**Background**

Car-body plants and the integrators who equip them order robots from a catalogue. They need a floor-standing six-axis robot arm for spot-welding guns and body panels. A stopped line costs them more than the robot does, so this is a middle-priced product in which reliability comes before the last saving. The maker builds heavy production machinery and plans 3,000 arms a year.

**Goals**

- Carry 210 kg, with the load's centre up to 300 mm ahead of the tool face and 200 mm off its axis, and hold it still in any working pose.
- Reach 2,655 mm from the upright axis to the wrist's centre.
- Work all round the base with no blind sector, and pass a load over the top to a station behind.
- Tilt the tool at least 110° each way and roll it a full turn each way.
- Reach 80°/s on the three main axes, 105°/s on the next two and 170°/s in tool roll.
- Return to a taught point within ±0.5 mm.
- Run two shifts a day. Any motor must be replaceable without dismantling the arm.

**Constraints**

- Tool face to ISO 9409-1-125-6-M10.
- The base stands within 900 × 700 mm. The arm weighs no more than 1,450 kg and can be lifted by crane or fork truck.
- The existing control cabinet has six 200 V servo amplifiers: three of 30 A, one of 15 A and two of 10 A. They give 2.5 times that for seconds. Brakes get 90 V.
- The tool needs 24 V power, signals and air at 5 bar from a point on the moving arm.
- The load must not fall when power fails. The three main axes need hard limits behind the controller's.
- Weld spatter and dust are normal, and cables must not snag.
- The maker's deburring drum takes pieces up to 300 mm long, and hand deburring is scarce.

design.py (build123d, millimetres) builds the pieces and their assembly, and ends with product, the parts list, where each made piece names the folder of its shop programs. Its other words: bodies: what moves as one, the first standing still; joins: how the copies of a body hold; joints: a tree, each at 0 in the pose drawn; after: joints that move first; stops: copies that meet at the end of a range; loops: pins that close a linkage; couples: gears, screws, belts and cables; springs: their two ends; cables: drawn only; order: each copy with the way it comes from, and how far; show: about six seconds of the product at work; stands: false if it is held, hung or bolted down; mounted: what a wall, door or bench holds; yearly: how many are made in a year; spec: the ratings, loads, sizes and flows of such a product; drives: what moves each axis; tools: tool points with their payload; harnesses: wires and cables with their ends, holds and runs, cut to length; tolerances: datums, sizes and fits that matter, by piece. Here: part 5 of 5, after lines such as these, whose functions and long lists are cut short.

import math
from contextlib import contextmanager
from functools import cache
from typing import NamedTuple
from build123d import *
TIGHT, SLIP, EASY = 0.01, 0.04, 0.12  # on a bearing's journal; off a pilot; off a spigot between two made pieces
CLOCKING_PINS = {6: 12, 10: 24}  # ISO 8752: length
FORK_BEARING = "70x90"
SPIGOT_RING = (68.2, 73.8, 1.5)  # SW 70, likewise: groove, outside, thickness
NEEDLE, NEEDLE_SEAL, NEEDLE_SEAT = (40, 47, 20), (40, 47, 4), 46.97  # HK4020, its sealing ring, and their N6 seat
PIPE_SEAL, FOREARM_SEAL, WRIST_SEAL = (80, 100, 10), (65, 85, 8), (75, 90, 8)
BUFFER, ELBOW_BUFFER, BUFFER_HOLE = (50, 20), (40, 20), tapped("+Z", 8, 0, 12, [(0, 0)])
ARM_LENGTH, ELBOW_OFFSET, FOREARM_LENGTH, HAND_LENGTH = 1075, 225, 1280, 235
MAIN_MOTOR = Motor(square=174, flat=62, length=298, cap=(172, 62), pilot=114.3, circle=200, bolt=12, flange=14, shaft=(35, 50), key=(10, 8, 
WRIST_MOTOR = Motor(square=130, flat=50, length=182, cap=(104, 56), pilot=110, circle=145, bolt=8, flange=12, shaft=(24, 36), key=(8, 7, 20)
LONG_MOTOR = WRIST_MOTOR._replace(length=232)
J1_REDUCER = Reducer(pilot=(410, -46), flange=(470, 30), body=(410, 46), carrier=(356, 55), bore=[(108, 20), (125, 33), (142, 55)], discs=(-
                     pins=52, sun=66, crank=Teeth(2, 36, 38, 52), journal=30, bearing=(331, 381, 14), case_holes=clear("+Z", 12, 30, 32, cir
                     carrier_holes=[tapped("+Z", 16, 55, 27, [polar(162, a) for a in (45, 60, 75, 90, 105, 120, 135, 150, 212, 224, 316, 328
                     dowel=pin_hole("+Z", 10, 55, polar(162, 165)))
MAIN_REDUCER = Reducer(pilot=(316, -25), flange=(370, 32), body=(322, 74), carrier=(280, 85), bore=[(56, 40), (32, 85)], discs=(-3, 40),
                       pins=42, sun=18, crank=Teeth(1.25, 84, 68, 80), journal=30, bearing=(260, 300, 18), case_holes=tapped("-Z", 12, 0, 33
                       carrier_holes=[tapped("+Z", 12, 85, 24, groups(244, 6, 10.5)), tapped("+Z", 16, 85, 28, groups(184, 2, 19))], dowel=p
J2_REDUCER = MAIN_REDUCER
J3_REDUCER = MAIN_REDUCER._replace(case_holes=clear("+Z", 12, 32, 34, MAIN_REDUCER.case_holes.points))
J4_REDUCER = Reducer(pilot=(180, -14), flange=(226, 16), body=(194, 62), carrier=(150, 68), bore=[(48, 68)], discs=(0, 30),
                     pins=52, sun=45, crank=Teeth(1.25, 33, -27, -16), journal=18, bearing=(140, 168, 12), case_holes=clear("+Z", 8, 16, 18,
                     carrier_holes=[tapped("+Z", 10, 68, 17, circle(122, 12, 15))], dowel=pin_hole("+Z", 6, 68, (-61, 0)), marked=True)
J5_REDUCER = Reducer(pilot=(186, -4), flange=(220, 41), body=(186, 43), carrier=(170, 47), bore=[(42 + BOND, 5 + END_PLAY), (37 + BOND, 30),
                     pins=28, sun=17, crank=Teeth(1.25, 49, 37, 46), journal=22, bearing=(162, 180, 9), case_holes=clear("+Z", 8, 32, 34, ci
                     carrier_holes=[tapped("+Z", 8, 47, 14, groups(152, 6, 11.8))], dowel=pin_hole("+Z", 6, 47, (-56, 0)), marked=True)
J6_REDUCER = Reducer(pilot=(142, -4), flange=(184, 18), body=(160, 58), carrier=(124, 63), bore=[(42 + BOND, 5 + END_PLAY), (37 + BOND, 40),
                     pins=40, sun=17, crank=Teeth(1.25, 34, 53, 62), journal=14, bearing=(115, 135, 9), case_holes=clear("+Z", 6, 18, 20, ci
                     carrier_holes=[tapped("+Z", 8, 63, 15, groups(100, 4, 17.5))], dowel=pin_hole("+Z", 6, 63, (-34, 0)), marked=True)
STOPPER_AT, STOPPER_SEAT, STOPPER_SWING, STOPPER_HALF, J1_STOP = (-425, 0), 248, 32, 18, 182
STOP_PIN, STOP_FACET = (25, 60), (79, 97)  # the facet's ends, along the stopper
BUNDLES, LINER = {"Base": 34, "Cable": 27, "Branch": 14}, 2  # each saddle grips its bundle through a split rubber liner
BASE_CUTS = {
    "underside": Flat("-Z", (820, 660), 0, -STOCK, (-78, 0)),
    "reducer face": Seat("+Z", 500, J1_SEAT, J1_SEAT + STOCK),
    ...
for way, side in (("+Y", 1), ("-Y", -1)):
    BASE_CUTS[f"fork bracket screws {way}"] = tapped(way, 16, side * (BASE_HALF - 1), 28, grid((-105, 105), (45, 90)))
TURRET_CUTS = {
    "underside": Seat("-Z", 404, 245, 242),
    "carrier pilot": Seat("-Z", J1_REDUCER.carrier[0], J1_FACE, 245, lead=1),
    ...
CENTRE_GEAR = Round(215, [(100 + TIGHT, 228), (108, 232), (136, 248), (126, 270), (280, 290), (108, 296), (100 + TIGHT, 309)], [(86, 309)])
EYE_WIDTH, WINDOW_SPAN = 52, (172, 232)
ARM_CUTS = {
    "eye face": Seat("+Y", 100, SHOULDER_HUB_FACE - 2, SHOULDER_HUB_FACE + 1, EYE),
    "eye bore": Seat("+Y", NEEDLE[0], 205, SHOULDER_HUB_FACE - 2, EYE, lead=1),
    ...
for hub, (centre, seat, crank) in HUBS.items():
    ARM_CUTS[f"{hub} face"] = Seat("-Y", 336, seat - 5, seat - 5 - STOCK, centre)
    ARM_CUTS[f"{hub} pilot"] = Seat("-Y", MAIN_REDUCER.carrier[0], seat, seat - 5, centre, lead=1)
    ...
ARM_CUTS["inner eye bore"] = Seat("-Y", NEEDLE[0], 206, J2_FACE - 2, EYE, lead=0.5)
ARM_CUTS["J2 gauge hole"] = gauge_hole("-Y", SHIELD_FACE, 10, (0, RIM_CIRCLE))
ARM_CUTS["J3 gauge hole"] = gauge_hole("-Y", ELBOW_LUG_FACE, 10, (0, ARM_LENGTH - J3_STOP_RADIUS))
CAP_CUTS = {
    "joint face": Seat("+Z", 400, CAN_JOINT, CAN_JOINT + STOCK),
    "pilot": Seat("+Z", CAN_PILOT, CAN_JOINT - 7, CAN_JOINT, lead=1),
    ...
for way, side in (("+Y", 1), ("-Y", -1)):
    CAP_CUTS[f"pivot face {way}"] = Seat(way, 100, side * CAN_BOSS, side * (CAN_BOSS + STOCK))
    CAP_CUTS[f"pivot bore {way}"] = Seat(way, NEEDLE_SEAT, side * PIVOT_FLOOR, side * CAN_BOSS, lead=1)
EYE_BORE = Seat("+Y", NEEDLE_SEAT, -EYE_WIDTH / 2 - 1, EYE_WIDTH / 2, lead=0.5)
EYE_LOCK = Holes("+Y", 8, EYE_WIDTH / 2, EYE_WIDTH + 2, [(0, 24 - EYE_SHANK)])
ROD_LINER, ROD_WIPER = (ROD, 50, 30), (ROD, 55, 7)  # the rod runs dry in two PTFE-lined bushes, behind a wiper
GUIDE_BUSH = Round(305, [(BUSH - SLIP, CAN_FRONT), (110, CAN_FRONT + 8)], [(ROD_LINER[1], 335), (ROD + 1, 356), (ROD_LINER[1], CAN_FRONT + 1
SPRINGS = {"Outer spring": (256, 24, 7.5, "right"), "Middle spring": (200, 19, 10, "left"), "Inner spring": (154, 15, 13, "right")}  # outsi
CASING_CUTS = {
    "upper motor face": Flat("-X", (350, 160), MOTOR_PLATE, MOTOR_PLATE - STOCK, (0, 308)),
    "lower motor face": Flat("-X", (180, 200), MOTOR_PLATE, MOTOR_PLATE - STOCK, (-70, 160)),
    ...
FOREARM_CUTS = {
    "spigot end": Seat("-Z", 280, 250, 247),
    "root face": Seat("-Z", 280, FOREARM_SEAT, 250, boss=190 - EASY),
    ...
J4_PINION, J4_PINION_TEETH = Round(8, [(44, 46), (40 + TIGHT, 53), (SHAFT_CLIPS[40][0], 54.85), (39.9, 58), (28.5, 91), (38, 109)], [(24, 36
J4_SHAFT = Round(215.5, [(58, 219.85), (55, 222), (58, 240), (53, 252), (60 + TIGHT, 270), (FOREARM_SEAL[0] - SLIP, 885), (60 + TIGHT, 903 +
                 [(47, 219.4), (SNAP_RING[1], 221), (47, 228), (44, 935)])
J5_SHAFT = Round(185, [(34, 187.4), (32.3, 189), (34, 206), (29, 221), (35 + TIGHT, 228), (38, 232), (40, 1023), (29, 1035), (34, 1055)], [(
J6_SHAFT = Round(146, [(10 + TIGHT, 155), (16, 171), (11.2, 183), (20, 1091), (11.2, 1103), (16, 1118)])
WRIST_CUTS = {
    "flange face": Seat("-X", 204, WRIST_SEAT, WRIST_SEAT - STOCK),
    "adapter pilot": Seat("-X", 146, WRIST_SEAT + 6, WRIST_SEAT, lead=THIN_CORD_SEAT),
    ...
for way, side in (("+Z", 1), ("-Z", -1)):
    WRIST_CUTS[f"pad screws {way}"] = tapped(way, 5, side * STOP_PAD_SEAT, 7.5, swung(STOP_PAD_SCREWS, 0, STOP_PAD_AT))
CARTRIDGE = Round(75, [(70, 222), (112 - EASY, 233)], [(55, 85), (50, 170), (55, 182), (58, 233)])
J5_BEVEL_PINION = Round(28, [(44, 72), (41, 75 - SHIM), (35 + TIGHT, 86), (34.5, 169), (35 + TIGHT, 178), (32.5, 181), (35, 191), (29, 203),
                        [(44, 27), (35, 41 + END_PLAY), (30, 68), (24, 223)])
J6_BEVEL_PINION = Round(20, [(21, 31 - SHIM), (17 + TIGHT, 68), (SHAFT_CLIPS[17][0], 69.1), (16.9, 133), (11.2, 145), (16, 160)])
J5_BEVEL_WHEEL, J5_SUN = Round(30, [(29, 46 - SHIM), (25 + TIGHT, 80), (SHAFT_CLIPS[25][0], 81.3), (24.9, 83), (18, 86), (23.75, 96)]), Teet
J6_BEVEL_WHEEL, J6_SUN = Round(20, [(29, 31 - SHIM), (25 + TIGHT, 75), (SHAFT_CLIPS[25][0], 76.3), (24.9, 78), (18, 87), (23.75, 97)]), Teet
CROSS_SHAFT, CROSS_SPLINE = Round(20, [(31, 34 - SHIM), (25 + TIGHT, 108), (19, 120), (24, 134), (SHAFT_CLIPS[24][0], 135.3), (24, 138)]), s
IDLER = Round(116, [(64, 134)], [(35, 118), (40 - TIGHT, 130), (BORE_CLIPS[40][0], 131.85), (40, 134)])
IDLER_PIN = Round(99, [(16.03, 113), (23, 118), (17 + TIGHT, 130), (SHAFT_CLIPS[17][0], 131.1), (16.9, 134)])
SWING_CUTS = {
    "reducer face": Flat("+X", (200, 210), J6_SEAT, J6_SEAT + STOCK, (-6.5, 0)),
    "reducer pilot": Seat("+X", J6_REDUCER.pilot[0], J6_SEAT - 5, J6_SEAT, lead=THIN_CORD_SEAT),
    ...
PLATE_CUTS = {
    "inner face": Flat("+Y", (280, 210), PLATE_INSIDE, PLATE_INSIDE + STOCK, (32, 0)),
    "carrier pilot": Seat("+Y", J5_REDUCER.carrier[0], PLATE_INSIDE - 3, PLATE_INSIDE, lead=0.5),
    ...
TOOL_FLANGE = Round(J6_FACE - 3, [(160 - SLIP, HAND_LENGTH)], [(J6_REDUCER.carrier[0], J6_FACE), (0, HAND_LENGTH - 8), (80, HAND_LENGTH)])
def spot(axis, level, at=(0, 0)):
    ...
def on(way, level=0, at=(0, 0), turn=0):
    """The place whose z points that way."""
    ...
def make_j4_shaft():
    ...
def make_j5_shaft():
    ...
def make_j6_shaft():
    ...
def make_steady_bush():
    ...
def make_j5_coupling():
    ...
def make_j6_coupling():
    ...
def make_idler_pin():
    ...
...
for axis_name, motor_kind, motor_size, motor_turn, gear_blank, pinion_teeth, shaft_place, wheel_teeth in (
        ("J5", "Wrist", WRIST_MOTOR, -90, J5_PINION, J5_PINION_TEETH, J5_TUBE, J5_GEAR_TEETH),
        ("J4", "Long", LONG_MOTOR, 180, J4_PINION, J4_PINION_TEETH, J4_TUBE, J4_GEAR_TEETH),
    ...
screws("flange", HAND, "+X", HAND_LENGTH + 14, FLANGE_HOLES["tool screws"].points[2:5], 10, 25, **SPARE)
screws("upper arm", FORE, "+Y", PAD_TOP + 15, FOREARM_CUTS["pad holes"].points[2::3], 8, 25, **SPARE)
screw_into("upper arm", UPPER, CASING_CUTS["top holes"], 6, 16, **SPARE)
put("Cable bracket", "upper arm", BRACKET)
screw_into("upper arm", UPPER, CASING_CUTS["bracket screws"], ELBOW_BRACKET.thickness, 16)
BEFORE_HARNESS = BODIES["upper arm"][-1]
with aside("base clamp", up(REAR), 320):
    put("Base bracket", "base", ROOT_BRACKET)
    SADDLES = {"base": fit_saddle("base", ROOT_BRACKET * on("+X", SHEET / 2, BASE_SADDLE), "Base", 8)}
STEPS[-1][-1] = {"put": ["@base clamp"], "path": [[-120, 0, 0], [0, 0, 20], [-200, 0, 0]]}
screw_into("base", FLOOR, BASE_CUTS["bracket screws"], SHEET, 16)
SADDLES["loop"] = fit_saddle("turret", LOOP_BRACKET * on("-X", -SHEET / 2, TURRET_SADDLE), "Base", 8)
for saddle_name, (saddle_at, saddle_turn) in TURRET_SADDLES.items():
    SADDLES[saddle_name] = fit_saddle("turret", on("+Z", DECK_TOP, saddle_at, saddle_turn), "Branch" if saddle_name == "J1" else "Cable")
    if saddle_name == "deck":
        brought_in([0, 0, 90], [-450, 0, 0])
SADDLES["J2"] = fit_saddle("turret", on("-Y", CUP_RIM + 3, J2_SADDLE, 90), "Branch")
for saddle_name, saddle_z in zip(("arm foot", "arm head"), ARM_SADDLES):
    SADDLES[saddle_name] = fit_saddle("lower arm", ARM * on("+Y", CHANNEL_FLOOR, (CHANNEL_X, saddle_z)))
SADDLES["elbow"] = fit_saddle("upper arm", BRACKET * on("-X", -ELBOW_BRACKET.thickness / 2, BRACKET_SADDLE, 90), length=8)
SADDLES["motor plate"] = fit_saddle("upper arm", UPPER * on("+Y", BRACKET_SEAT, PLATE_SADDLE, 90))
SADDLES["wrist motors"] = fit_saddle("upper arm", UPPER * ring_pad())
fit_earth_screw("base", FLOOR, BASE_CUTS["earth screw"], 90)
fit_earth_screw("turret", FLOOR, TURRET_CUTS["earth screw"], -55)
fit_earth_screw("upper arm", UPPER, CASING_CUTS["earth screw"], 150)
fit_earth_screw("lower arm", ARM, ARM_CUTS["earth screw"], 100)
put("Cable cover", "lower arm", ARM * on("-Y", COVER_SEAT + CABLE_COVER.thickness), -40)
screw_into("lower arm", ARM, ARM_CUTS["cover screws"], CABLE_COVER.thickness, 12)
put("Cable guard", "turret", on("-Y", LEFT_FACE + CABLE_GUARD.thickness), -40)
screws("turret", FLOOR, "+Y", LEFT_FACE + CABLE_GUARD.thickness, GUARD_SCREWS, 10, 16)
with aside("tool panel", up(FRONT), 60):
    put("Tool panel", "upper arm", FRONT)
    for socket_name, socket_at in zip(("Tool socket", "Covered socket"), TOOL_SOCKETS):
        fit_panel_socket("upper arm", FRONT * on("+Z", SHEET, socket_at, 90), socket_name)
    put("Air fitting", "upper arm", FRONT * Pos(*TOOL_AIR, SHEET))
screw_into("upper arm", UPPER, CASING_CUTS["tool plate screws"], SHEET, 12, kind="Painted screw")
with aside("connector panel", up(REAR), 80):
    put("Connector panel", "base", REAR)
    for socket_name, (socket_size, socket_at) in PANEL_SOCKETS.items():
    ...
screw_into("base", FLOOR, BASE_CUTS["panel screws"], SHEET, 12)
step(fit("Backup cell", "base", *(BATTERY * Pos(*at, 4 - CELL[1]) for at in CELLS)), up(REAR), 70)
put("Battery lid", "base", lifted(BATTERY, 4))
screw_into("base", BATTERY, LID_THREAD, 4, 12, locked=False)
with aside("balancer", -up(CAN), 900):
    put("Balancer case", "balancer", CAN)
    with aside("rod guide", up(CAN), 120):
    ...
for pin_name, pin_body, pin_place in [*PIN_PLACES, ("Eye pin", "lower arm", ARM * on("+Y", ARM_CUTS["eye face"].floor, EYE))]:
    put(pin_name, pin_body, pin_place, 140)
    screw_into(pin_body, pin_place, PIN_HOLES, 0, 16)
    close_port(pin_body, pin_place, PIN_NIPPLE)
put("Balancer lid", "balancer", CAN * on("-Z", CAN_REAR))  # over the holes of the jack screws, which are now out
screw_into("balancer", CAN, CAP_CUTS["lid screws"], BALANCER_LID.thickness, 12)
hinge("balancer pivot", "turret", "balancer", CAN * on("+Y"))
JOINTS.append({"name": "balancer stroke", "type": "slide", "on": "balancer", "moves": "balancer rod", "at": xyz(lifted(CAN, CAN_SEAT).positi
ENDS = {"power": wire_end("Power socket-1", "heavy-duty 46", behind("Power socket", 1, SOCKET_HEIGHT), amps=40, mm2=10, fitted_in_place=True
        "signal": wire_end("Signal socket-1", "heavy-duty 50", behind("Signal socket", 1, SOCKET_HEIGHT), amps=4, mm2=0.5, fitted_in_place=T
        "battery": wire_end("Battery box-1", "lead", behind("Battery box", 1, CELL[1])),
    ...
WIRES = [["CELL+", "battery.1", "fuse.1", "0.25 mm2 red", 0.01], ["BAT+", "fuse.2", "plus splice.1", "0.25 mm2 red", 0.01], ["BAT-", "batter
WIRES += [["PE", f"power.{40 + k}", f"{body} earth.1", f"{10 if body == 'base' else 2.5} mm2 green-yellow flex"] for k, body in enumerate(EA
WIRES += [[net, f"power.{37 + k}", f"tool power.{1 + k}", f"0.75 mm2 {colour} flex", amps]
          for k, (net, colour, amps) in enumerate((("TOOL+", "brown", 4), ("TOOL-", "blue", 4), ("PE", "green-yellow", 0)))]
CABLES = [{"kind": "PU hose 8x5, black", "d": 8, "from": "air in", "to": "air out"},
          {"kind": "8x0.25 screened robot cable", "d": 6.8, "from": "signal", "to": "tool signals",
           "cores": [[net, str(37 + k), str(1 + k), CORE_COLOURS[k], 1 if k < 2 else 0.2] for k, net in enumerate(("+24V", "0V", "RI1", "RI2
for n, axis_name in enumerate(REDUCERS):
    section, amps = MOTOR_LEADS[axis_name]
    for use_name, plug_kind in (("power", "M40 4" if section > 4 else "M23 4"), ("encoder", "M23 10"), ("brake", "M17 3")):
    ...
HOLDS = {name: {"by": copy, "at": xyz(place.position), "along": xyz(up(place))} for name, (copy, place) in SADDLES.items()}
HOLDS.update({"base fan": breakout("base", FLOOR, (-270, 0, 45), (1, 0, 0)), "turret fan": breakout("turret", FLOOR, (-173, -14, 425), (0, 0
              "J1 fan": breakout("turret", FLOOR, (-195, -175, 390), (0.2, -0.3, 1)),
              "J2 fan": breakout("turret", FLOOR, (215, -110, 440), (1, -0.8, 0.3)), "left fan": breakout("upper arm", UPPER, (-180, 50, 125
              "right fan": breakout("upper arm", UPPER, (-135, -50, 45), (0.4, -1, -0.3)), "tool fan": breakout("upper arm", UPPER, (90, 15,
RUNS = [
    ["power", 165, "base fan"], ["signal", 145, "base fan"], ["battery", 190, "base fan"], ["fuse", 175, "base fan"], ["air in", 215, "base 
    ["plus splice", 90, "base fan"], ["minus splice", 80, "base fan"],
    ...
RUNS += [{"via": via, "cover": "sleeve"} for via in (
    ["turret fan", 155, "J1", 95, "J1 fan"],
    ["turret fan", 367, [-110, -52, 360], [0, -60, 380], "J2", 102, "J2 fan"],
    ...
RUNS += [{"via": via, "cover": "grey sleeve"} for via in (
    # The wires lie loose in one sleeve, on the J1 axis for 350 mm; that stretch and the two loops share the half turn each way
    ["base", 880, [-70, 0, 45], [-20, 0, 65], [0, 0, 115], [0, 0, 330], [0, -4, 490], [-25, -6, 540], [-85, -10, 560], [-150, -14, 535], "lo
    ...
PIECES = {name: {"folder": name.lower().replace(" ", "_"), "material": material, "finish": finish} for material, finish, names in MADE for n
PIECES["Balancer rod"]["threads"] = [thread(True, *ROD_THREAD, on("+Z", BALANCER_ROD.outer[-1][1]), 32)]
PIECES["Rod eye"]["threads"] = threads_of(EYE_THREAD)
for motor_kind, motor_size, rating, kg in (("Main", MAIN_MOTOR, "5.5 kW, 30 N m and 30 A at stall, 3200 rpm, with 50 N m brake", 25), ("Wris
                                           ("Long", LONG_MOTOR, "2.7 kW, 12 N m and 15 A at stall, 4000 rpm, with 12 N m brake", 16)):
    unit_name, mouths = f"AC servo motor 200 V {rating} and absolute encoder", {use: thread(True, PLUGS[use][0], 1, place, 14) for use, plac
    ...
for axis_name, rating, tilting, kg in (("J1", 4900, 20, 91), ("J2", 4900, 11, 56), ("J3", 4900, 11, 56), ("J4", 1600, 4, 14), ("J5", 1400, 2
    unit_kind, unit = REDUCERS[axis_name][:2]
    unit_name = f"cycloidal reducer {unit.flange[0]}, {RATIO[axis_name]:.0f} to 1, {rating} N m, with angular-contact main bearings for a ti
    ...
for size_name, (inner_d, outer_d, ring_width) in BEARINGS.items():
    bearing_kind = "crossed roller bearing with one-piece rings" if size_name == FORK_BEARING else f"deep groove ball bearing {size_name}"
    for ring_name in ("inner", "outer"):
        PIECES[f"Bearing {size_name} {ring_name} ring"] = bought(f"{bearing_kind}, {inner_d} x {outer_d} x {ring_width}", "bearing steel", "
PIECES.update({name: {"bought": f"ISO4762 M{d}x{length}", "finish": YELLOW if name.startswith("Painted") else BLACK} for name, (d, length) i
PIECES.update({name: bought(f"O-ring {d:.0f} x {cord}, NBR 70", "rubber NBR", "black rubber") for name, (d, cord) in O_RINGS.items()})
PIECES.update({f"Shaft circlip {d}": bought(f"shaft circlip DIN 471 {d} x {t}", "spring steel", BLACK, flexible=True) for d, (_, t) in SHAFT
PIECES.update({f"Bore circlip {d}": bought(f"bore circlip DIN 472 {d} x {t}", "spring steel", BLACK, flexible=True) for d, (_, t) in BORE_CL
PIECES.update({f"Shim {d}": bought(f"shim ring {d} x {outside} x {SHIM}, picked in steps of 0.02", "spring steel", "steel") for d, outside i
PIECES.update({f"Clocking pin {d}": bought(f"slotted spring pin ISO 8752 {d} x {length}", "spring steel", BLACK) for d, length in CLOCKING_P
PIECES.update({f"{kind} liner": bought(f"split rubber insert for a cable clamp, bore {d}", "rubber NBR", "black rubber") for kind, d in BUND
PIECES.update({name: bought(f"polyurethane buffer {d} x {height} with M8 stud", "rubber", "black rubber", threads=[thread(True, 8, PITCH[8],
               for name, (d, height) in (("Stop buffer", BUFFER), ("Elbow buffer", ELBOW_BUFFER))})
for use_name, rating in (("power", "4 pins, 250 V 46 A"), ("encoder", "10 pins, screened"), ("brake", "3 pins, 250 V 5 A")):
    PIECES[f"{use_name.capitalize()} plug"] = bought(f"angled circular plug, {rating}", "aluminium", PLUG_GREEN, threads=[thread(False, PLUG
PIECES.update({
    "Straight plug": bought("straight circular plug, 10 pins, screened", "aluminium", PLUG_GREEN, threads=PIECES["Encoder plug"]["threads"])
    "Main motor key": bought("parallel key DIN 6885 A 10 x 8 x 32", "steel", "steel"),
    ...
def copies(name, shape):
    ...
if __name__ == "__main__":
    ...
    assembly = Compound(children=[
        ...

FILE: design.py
        *copies("J4 shaft", make_j4_shaft()),  # J4 shaft
        *copies("J5 shaft", make_j5_shaft()),  # J5 shaft
        *copies("J6 shaft", make_j6_shaft()),  # J6 shaft
        *copies("J5 coupling", make_j5_coupling()),  # J5 coupling
        *copies("J6 coupling", make_j6_coupling()),  # J6 coupling
        *copies("Idler pin", make_idler_pin()),  # Idler pin
        *copies("Rod eye", make_rod_eye()),  # Rod eye
        *copies("Pivot pin", make_pivot_pin()),  # Pivot pin
        *copies("Eye pin", make_eye_pin()),  # Eye pin
        *copies("Tool flange", make_tool_flange()),  # Tool flange
        *copies("Balancer rod", make_balancer_rod()),  # Balancer rod
        *copies("Centre pipe", make_centre_pipe()),  # Centre pipe
        *copies("Bevel cartridge", make_bevel_cartridge()),  # Bevel cartridge
        *copies("Spring disc", make_spring_disc()),  # Spring disc
        *copies("Cartridge spacer", make_spacer("Cartridge spacer")),  # Cartridge spacer
        *copies("Pinion inner spacer", make_spacer("Pinion inner spacer")),  # Pinion inner spacer
        *copies("Pinion outer spacer", make_spacer("Pinion outer spacer")),  # Pinion outer spacer
        *copies("Cross inner spacer", make_spacer("Cross inner spacer")),  # Cross inner spacer
        *copies("Cross outer spacer", make_spacer("Cross outer spacer")),  # Cross outer spacer
        *copies("J5 input spacer", make_spacer("J5 input spacer")),  # J5 input spacer
        *copies("J6 input spacer", make_spacer("J6 input spacer")),  # J6 input spacer
        *copies("Wrist adapter", make_wrist_adapter()),  # Wrist adapter
        *copies("Guide bush", make_guide_bush()),  # Guide bush
        *copies("Steady bush", make_steady_bush()),  # Steady bush
        *copies("Outer spring", make_spring(SPRINGS["Outer spring"])),  # Outer spring
        *copies("Middle spring", make_spring(SPRINGS["Middle spring"])),  # Middle spring
        *copies("Inner spring", make_spring(SPRINGS["Inner spring"])),  # Inner spring
        *copies("Tool panel", make_tool_panel()),  # Tool panel
        *copies("Cable cover", make_cable_cover()),  # Cable cover
        *copies("Balancer lid", make_balancer_lid()),  # Balancer lid
        *copies("Base saddle", make_saddle("Base saddle")),  # Base saddle
        *copies("Cable saddle", make_saddle("Cable saddle")),  # Cable saddle
        *copies("Branch saddle", make_saddle("Branch saddle")),  # Branch saddle
        *copies("Cable bracket", make_cable_bracket()),  # Cable bracket
        *copies("Base bracket", make_base_bracket()),  # Base bracket
        *copies("Turret bracket", make_turret_bracket()),  # Turret bracket
        *copies("Cable guard", make_cable_guard()),  # Cable guard
        *copies("Connector panel", make_connector_panel()),  # Connector panel
        *copies("J1 stopper", make_j1_stopper()),  # J1 stopper
        *copies("J5 stop pad", make_j5_stop_pad()),  # J5 stop pad
        *copies("Main motor stator", make_motor_stator(MAIN_MOTOR)),  # Main motor stator
        *copies("Main motor rotor", make_motor_rotor(MAIN_MOTOR)),  # Main motor rotor
        *copies("Main motor brake", make_motor_brake(MAIN_MOTOR)),  # Main motor brake
        *copies("Main motor encoder", make_encoder()),  # Main motor encoder
        *copies("Main motor encoder cap", make_encoder_cap(MAIN_MOTOR)),  # Main motor encoder cap
        *copies("Wrist motor stator", make_motor_stator(WRIST_MOTOR)),  # Wrist motor stator
        *copies("Wrist motor rotor", make_motor_rotor(WRIST_MOTOR)),  # Wrist motor rotor
        *copies("Wrist motor brake", make_motor_brake(WRIST_MOTOR)),  # Wrist motor brake
        *copies("Wrist motor encoder", make_encoder()),  # Wrist motor encoder
        *copies("Wrist motor encoder cap", make_encoder_cap(WRIST_MOTOR)),  # Wrist motor encoder cap
        *copies("Long motor stator", make_motor_stator(LONG_MOTOR)),  # Long motor stator
        *copies("Long motor rotor", make_motor_rotor(LONG_MOTOR)),  # Long motor rotor
        *copies("Long motor brake", make_motor_brake(LONG_MOTOR)),  # Long motor brake
        *copies("Long motor encoder", make_encoder()),  # Long motor encoder
        *copies("Long motor encoder cap", make_encoder_cap(LONG_MOTOR)),  # Long motor encoder cap
        *copies("J1 reducer case", make_reducer_case(J1_REDUCER)),  # J1 reducer case
        *copies("J1 reducer carrier", make_reducer_carrier(J1_REDUCER)),  # J1 reducer carrier
        *copies("J1 reducer bearing", make_reducer_bearing(J1_REDUCER)),  # J1 reducer bearing
        *copies("J1 reducer crankshaft", make_reducer_crank(J1_REDUCER)),  # J1 reducer crankshaft
        *copies("J1 reducer disc", make_reducer_disc(J1_REDUCER)),  # J1 reducer disc
        *copies("J2 reducer case", make_reducer_case(J2_REDUCER)),  # J2 reducer case
        *copies("Main reducer carrier", make_reducer_carrier(MAIN_REDUCER)),  # Main reducer carrier
        *copies("Main reducer bearing", make_reducer_bearing(MAIN_REDUCER)),  # Main reducer bearing
        *copies("Main reducer crankshaft", make_reducer_crank(MAIN_REDUCER)),  # Main reducer crankshaft
        *copies("Main reducer disc", make_reducer_disc(MAIN_REDUCER)),  # Main reducer disc
        *copies("J3 reducer case", make_reducer_case(J3_REDUCER)),  # J3 reducer case
        *copies("J4 reducer case", make_reducer_case(J4_REDUCER)),  # J4 reducer case
        *copies("J4 reducer carrier", make_reducer_carrier(J4_REDUCER)),  # J4 reducer carrier
        *copies("J4 reducer bearing", make_reducer_bearing(J4_REDUCER)),  # J4 reducer bearing
        *copies("J4 reducer crankshaft", make_reducer_crank(J4_REDUCER)),  # J4 reducer crankshaft
        *copies("J4 reducer disc", make_reducer_disc(J4_REDUCER)),  # J4 reducer disc
        *copies("J5 reducer case", make_reducer_case(J5_REDUCER)),  # J5 reducer case
        *copies("J5 reducer carrier", make_reducer_carrier(J5_REDUCER)),  # J5 reducer carrier
        *copies("J5 reducer bearing", make_reducer_bearing(J5_REDUCER)),  # J5 reducer bearing
        *copies("J5 reducer crankshaft", make_reducer_crank(J5_REDUCER)),  # J5 reducer crankshaft
        *copies("J5 reducer disc", make_reducer_disc(J5_REDUCER)),  # J5 reducer disc
        *copies("J6 reducer case", make_reducer_case(J6_REDUCER)),  # J6 reducer case
        *copies("J6 reducer carrier", make_reducer_carrier(J6_REDUCER)),  # J6 reducer carrier
        *copies("J6 reducer bearing", make_reducer_bearing(J6_REDUCER)),  # J6 reducer bearing
        *copies("J6 reducer crankshaft", make_reducer_crank(J6_REDUCER)),  # J6 reducer crankshaft
        *copies("J6 reducer disc", make_reducer_disc(J6_REDUCER)),  # J6 reducer disc
        *copies("Bearing 6200 inner ring", make_inner_ring("6200")),  # Bearing 6200 inner ring
        *copies("Bearing 6200 outer ring", make_outer_ring("6200")),  # Bearing 6200 outer ring
        *copies("Bearing 6003 inner ring", make_inner_ring("6003")),  # Bearing 6003 inner ring
        *copies("Bearing 6003 outer ring", make_outer_ring("6003")),  # Bearing 6003 outer ring
        *copies("Bearing 6203 inner ring", make_inner_ring("6203")),  # Bearing 6203 inner ring
        *copies("Bearing 6203 outer ring", make_outer_ring("6203")),  # Bearing 6203 outer ring
        *copies("Bearing 6903 inner ring", make_inner_ring("6903")),  # Bearing 6903 inner ring
        *copies("Bearing 6903 outer ring", make_outer_ring("6903")),  # Bearing 6903 outer ring
        *copies("Bearing 6005 inner ring", make_inner_ring("6005")),  # Bearing 6005 inner ring
        *copies("Bearing 6005 outer ring", make_outer_ring("6005")),  # Bearing 6005 outer ring
        *copies("Bearing 6805 inner ring", make_inner_ring("6805")),  # Bearing 6805 inner ring
        *copies("Bearing 6805 outer ring", make_outer_ring("6805")),  # Bearing 6805 outer ring
        *copies("Bearing 6905 inner ring", make_inner_ring("6905")),  # Bearing 6905 inner ring
        *copies("Bearing 6905 outer ring", make_outer_ring("6905")),  # Bearing 6905 outer ring
        *copies("Bearing 6807 inner ring", make_inner_ring("6807")),  # Bearing 6807 inner ring
        *copies("Bearing 6807 outer ring", make_outer_ring("6807")),  # Bearing 6807 outer ring

        *copies("Bearing 6907 inner ring", make_inner_ring("6907")),  # Bearing 6907 inner ring
        *copies("Bearing 6907 outer ring", make_outer_ring("6907")),  # Bearing 6907 outer ring
        *copies("Bearing 6808 inner ring", make_inner_ring("6808")),  # Bearing 6808 inner ring
        *copies("Bearing 6808 outer ring", make_outer_ring("6808")),  # Bearing 6808 outer ring
        *copies("Bearing 6012 inner ring", make_inner_ring("6012")),  # Bearing 6012 inner ring
        *copies("Bearing 6012 outer ring", make_outer_ring("6012")),  # Bearing 6012 outer ring
        *copies("Bearing 70x90 inner ring", make_inner_ring(FORK_BEARING)),  # Bearing 70x90 inner ring
        *copies("Bearing 70x90 outer ring", make_outer_ring(FORK_BEARING)),  # Bearing 70x90 outer ring
        *copies("Bearing 6820 inner ring", make_inner_ring("6820")),  # Bearing 6820 inner ring
        *copies("Bearing 6820 outer ring", make_outer_ring("6820")),  # Bearing 6820 outer ring
        *copies("Screw M6x12, thread lock", make_screw(6, 12)),  # Screw M6x12, thread lock
        *copies("Earth screw M6x10", make_screw(6, 10)),  # Earth screw M6x10
        *copies("Screw M6x16, thread lock", make_screw(6, 16)),  # Screw M6x16, thread lock
        *copies("Screw M4x8, thread lock", make_screw(4, 8)),  # Screw M4x8, thread lock
        *copies("Screw M4x8", make_screw(4, 8)),  # Screw M4x8
        *copies("Screw M4x12", make_screw(4, 12)),  # Screw M4x12
        *copies("Screw M12x50, thread lock", make_screw(12, 50)),  # Screw M12x50, thread lock
        *copies("Screw M16x100, thread lock", make_screw(16, 100)),  # Screw M16x100, thread lock
        *copies("Screw M8x30, thread lock", make_screw(8, 30)),  # Screw M8x30, thread lock
        *copies("Screw M12x30, thread lock", make_screw(12, 30)),  # Screw M12x30, thread lock
        *copies("Screw M12x75, thread lock", make_screw(12, 75)),  # Screw M12x75, thread lock
        *copies("Screw M12x45, thread lock", make_screw(12, 45)),  # Screw M12x45, thread lock
        *copies("Screw M16x50, thread lock", make_screw(16, 50)),  # Screw M16x50, thread lock
        *copies("Screw M8x120, thread lock", make_screw(8, 120)),  # Screw M8x120, thread lock
        *copies("Screw M8x20, thread lock", make_screw(8, 20)),  # Screw M8x20, thread lock
        *copies("Painted screw M12x45, thread lock", make_screw(12, 45)),  # Painted screw M12x45, thread lock
        *copies("Screw M12x55, thread lock", make_screw(12, 55)),  # Screw M12x55, thread lock
        *copies("Screw M12x40, thread lock", make_screw(12, 40)),  # Screw M12x40, thread lock
        *copies("Screw M10x30, thread lock", make_screw(10, 30)),  # Screw M10x30, thread lock
        *copies("Screw M5x8, thread lock", make_screw(5, 8)),  # Screw M5x8, thread lock
        *copies("Screw M8x45, thread lock", make_screw(8, 45)),  # Screw M8x45, thread lock
        *copies("Screw M6x30, thread lock", make_screw(6, 30)),  # Screw M6x30, thread lock
        *copies("Painted screw M8x20, thread lock", make_screw(8, 20)),  # Painted screw M8x20, thread lock
        *copies("Painted screw M12x30, thread lock", make_screw(12, 30)),  # Painted screw M12x30, thread lock
        *copies("Screw M10x16, thread lock", make_screw(10, 16)),  # Screw M10x16, thread lock
        *copies("Screw M8x25, thread lock", make_screw(8, 25)),  # Screw M8x25, thread lock
        *copies("Spare screw M10x25", make_screw(10, 25)),  # Spare screw M10x25
        *copies("Spare screw M8x25", make_screw(8, 25)),  # Spare screw M8x25
        *copies("Spare screw M8x16", make_screw(8, 16)),  # Spare screw M8x16
        *copies("Painted screw M6x12, thread lock", make_screw(6, 12)),  # Painted screw M6x12, thread lock
        *copies("Screw M8x16, thread lock", make_screw(8, 16)),  # Screw M8x16, thread lock
        *copies("Screw M6x8, thread lock", make_screw(6, 8)),  # Screw M6x8, thread lock
        *copies("O-ring 80", make_o_ring(*O_RINGS["O-ring 80"])),  # O-ring 80
        *copies("O-ring 410", make_o_ring(*O_RINGS["O-ring 410"])),  # O-ring 410
        *copies("O-ring 114", make_o_ring(*O_RINGS["O-ring 114"])),  # O-ring 114
        *copies("O-ring 316", make_o_ring(*O_RINGS["O-ring 316"])),  # O-ring 316
        *copies("O-ring 190", make_o_ring(*O_RINGS["O-ring 190"])),  # O-ring 190
        *copies("O-ring 180", make_o_ring(*O_RINGS["O-ring 180"])),  # O-ring 180
        *copies("O-ring 146", make_o_ring(*O_RINGS["O-ring 146"])),  # O-ring 146
        *copies("O-ring 186", make_o_ring(*O_RINGS["O-ring 186"])),  # O-ring 186
        *copies("O-ring 142", make_o_ring(*O_RINGS["O-ring 142"])),  # O-ring 142
        *copies("O-ring 110", make_o_ring(*O_RINGS["O-ring 110"])),  # O-ring 110
        *copies("Shaft circlip 17", make_shaft_clip(17)),  # Shaft circlip 17
        *copies("Shaft circlip 24", make_shaft_clip(24)),  # Shaft circlip 24
        *copies("Shaft circlip 25", make_shaft_clip(25)),  # Shaft circlip 25
        *copies("Shaft circlip 34", make_shaft_clip(34)),  # Shaft circlip 34
        *copies("Shaft circlip 40", make_shaft_clip(40)),  # Shaft circlip 40
        *copies("Shaft circlip 58", make_shaft_clip(58)),  # Shaft circlip 58
        *copies("Shaft circlip 60", make_shaft_clip(60)),  # Shaft circlip 60
        *copies("Bore circlip 40", make_bore_clip(40)),  # Bore circlip 40
        *copies("Bore circlip 47", make_bore_clip(47)),  # Bore circlip 47
        *copies("Power plug", make_plug("power")),  # Power plug
        *copies("Encoder plug", make_plug("encoder")),  # Encoder plug
        *copies("Brake plug", make_plug("brake")),  # Brake plug
        *copies("Straight plug", make_straight_plug()),  # Straight plug
        *copies("Main motor key", make_key(MAIN_MOTOR)),  # Main motor key
        *copies("Wrist motor key", make_key(WRIST_MOTOR)),  # Wrist motor key
        *copies("Snap ring", make_snap_ring()),  # Snap ring
        *copies("Spigot ring", circlip(*SPIGOT_RING)),  # Spigot ring
        *copies("Shim 17", make_shim(17)),  # Shim 17
        *copies("Shim 25", make_shim(25)),  # Shim 25
        *copies("Shim 35", make_shim(35)),  # Shim 35
        *copies("Dog screw", make_dog_screw()),  # Dog screw
        *copies("Needle bearing", ring(*NEEDLE)),  # Needle bearing
        *copies("Needle seal", make_lip_ring(*NEEDLE_SEAL)),  # Needle seal
        *copies("Rod liner", ring(*ROD_LINER)),  # Rod liner
        *copies("Rod wiper", make_lip_ring(*ROD_WIPER)),  # Rod wiper
        *copies("Pipe seal", make_shaft_seal(*PIPE_SEAL)),  # Pipe seal
        *copies("Forearm seal", make_shaft_seal(*FOREARM_SEAL)),  # Forearm seal
        *copies("Wrist seal", make_shaft_seal(*WRIST_SEAL)),  # Wrist seal
        *copies("Stop buffer", make_buffer(*BUFFER)),  # Stop buffer
        *copies("Elbow buffer", make_buffer(*ELBOW_BUFFER)),  # Elbow buffer
        *copies("Shoulder screw", make_shoulder_screw()),  # Shoulder screw
        *copies("Stop pin", make_dowel(*STOP_PIN)),  # Stop pin
        *copies("Turret pin", make_spring_pin(10, CLOCKING_PINS[10])),  # Turret pin
        *copies("Clocking pin 10", make_spring_pin(10, CLOCKING_PINS[10])),  # Clocking pin 10
        *copies("Clocking pin 6", make_spring_pin(6, CLOCKING_PINS[6])),  # Clocking pin 6
        *copies("Side plate pin", make_dowel(12, 36)),  # Side plate pin
        *copies("Rod nut", make_rod_nut()),  # Rod nut
        *copies("Spring pin", make_spring_pin(EYE_LOCK.d, EYE_WIDTH - 2)),  # Spring pin
        *copies("Lock nut", make_lock_nut()),  # Lock nut
        *copies("Grease nipple", make_grease_nipple()),  # Grease nipple
        *copies("Grease plug", make_screw_plug(12, 10)),  # Grease plug
        *copies("Flange plug", make_screw_plug(8, 8)),  # Flange plug
        *copies("Air fitting", make_air_fitting()),  # Air fitting
        *copies("Power socket", make_power_socket()),  # Power socket
        *copies("Signal socket", make_signal_socket()),  # Signal socket
        *copies("Fuse holder", make_fuse_holder()),  # Fuse holder
        *copies("Pipe grommet", make_pipe_grommet()),  # Pipe grommet
        *copies("Base liner", make_liner(BUNDLES["Base"])),  # Base liner
        *copies("Cable liner", make_liner(BUNDLES["Cable"])),  # Cable liner
        *copies("Branch liner", make_liner(BUNDLES["Branch"])),  # Branch liner
        *copies("Covered socket", make_covered_socket()),  # Covered socket
        *copies("Tool socket", make_tool_socket()),  # Tool socket
        *copies("Battery box", make_battery_box()),  # Battery box
        *copies("Battery lid", make_battery_lid()),  # Battery lid
        *copies("Backup cell", make_backup_cell()),  # Backup cell
    ])

# ---------------------------------------------------------------- sizes that are held closer than usual
# Each casting's pilots are H7, and so are the seats named here
SEATS = {"Base": (BASE_CUTS, []), "Turret": (TURRET_CUTS, ["bearing seat", "seal seat", "right pivot bore", "left pivot bore"]), "Lower arm": (ARM_CUTS, ["eye bore"]),
         "Elbow casing": (CASING_CUTS, ["shaft bearing", "J4 pinion bearing"]), "Forearm": (FOREARM_CUTS, ["root bearing", "nose bearing", "root seal", "nose seal"]),
         "Wrist body": (WRIST_CUTS, ["shaft bearings"]), "Swing housing": (SWING_CUTS, ["support bore", "shaft bearings"]), "Side plate": (PLATE_CUTS, [])}


def held(seat, size, **more):
    return {"at": spot(seat.way, (3 * seat.floor + seat.top) / 4, seat.at), "d": seat.boss or seat.d, "size": size, **more}


def held_steps(size, *steps):
    return [{"at": (0, 0, end - 1.5), "d": d, "size": size} for d, end in steps]


CLOSE = {piece: [held(seat, "H7") for name, seat in cuts.items() if name.endswith("pilot") or name in named] for piece, (cuts, named) in SEATS.items()}
# Journals and needle seats are drawn in the middle of their k5 and N6 bands
CLOSE["Wrist body"].append(held(WRIST_CUTS["spigot"], "js6"))
CLOSE.update({"Balancer cap": [held(CAP_CUTS[f"pivot bore {way}"], "JS6") for way in ("+Y", "-Y")], "Rod eye": [held(EYE_BORE, "JS6")],
              "Tool flange": held_steps("H7", TOOL_FLANGE.inner[0], TOOL_FLANGE.inner[2]) + held_steps("js7", TOOL_FLANGE.outer[0]),  # within 160 h8
              "Guide bush": held_steps("H7", *GUIDE_BUSH.inner[::2]), "Bevel cartridge": held_steps("H6", *CARTRIDGE.inner[::2]), "Idler gear": held_steps("JS6", IDLER.inner[1]),
              "J4 shaft": held_steps("H7", J4_SHAFT.inner[2]), "J5 bevel pinion": held_steps("H6", *J5_BEVEL_PINION.inner[1:3])})
for shaft_name, shaft_shape in {"Centre gear": CENTRE_GEAR, "J4 pinion": J4_PINION, "J4 shaft": J4_SHAFT, "J5 shaft": J5_SHAFT, "J6 shaft": J6_SHAFT, "Idler pin": IDLER_PIN,
                                "J5 bevel pinion": J5_BEVEL_PINION, "J6 bevel pinion": J6_BEVEL_PINION, "J5 bevel wheel": J5_BEVEL_WHEEL,
                                "J6 bevel wheel": J6_BEVEL_WHEEL, "Cross bevel shaft": CROSS_SHAFT}.items():
    CLOSE.setdefault(shaft_name, []).extend(held_steps("js5", *(journal for journal in shaft_shape.outer if math.isclose(journal[0] % 1, TIGHT))))
TOLERANCES = {**{piece: {"features": features} for piece, features in CLOSE.items()}, "together": [["Swing housing", "Side plate"]]}

product = {
    "name": "Heavy six-axis industrial robot arm",
    "yearly": 3000,
    "pieces": PIECES,
    "bodies": BODIES,
    "joins": JOINS,
    "joints": JOINTS,
    "couples": COUPLES,
    "loops": [{"between": ["balancer rod", "lower arm"], "at": xyz(ROD_END.position), "axis": [0, 1, 0]}],
    "stops": [{"joint": "J1 stopper", "at": side * STOPPER_SWING, "between": ["J1 stopper-1", f"Stop pin-{k}"]} for k, side in ((1, -1), (2, 1))],
    "springs": [{"copy": f"{name}-1", "from": ["balancer", xyz(lifted(PLACES[name][0], SPRING_LENGTH).position)], "to": ["balancer rod", xyz(PLACES[name][0].position)]}
                for name in SPRINGS],
    # Rated is the motor's lasting torque through 178, 197, 197, 189, 197 and 125 to 1, less the gears' losses, and no more than the reducer bears.
    # It holds up to half the top speed; above that the motor's lasting power is the limit, and more is drawn only for seconds.
    "drives": [{"joint": "J1", "by": MOTORS["J1"], "rated": 4400, "peak": 11000, "speed": 95, "brake": True},
               {"joint": "J2", "by": MOTORS["J2"], "rated": 4900, "peak": 12000, "speed": 90, "brake": True},
               {"joint": "J3", "by": MOTORS["J3"], "rated": 4900, "peak": 12000, "speed": 95, "brake": True},
               {"joint": "J4", "by": MOTORS["J4"], "rated": 1600, "peak": 3900, "speed": 120, "brake": True},
               {"joint": "J5", "by": MOTORS["J5"], "rated": 1340, "peak": 3300, "speed": 120, "brake": True, "with": "J4"},
               {"joint": "J6", "by": MOTORS["J6"], "rated": 750, "peak": 1800, "speed": 190, "brake": True, "with": "J5"}],
    "tools": [{"on": "Tool flange-1", "at": xyz((HAND * on("+X", HAND_LENGTH)).position), "payload_kg": 210}],
    "harnesses": [{"name": "Arm", "after": BEFORE_HARNESS, "ends": ENDS, "holds": HOLDS, "runs": RUNS, "wires": WIRES, "cables": CABLES}],
    "order": STEPS[0],
    "show": [{"move": {"J2": 60, "J3": 75}, "seconds": 1.2},
             {"move": {"J1": -50, "J2": 100, "J3": 85, "J4": 15, "J5": 27}, "seconds": 1.2},
             {"move": {"J1": 0, "J2": 55, "J3": 85, "J4": 105, "J5": 130, "J6": 120}, "seconds": 1.4},
             {"move": {"J1": 70, "J2": 90, "J3": 95, "J4": 15, "J5": 10, "J6": -90}, "seconds": 1.5},
             {"move": {"J1": 0, "J2": 0, "J3": 0, "J4": 0, "J5": 0, "J6": 0}, "seconds": 1.5}],
    "tolerances": TOLERANCES,
    "stands": False,
    "mounted": ["Base-1"],
    "spec": {"grams": 1240000, "mates": [["Tool flange-1", "PCD 125"]]},
}
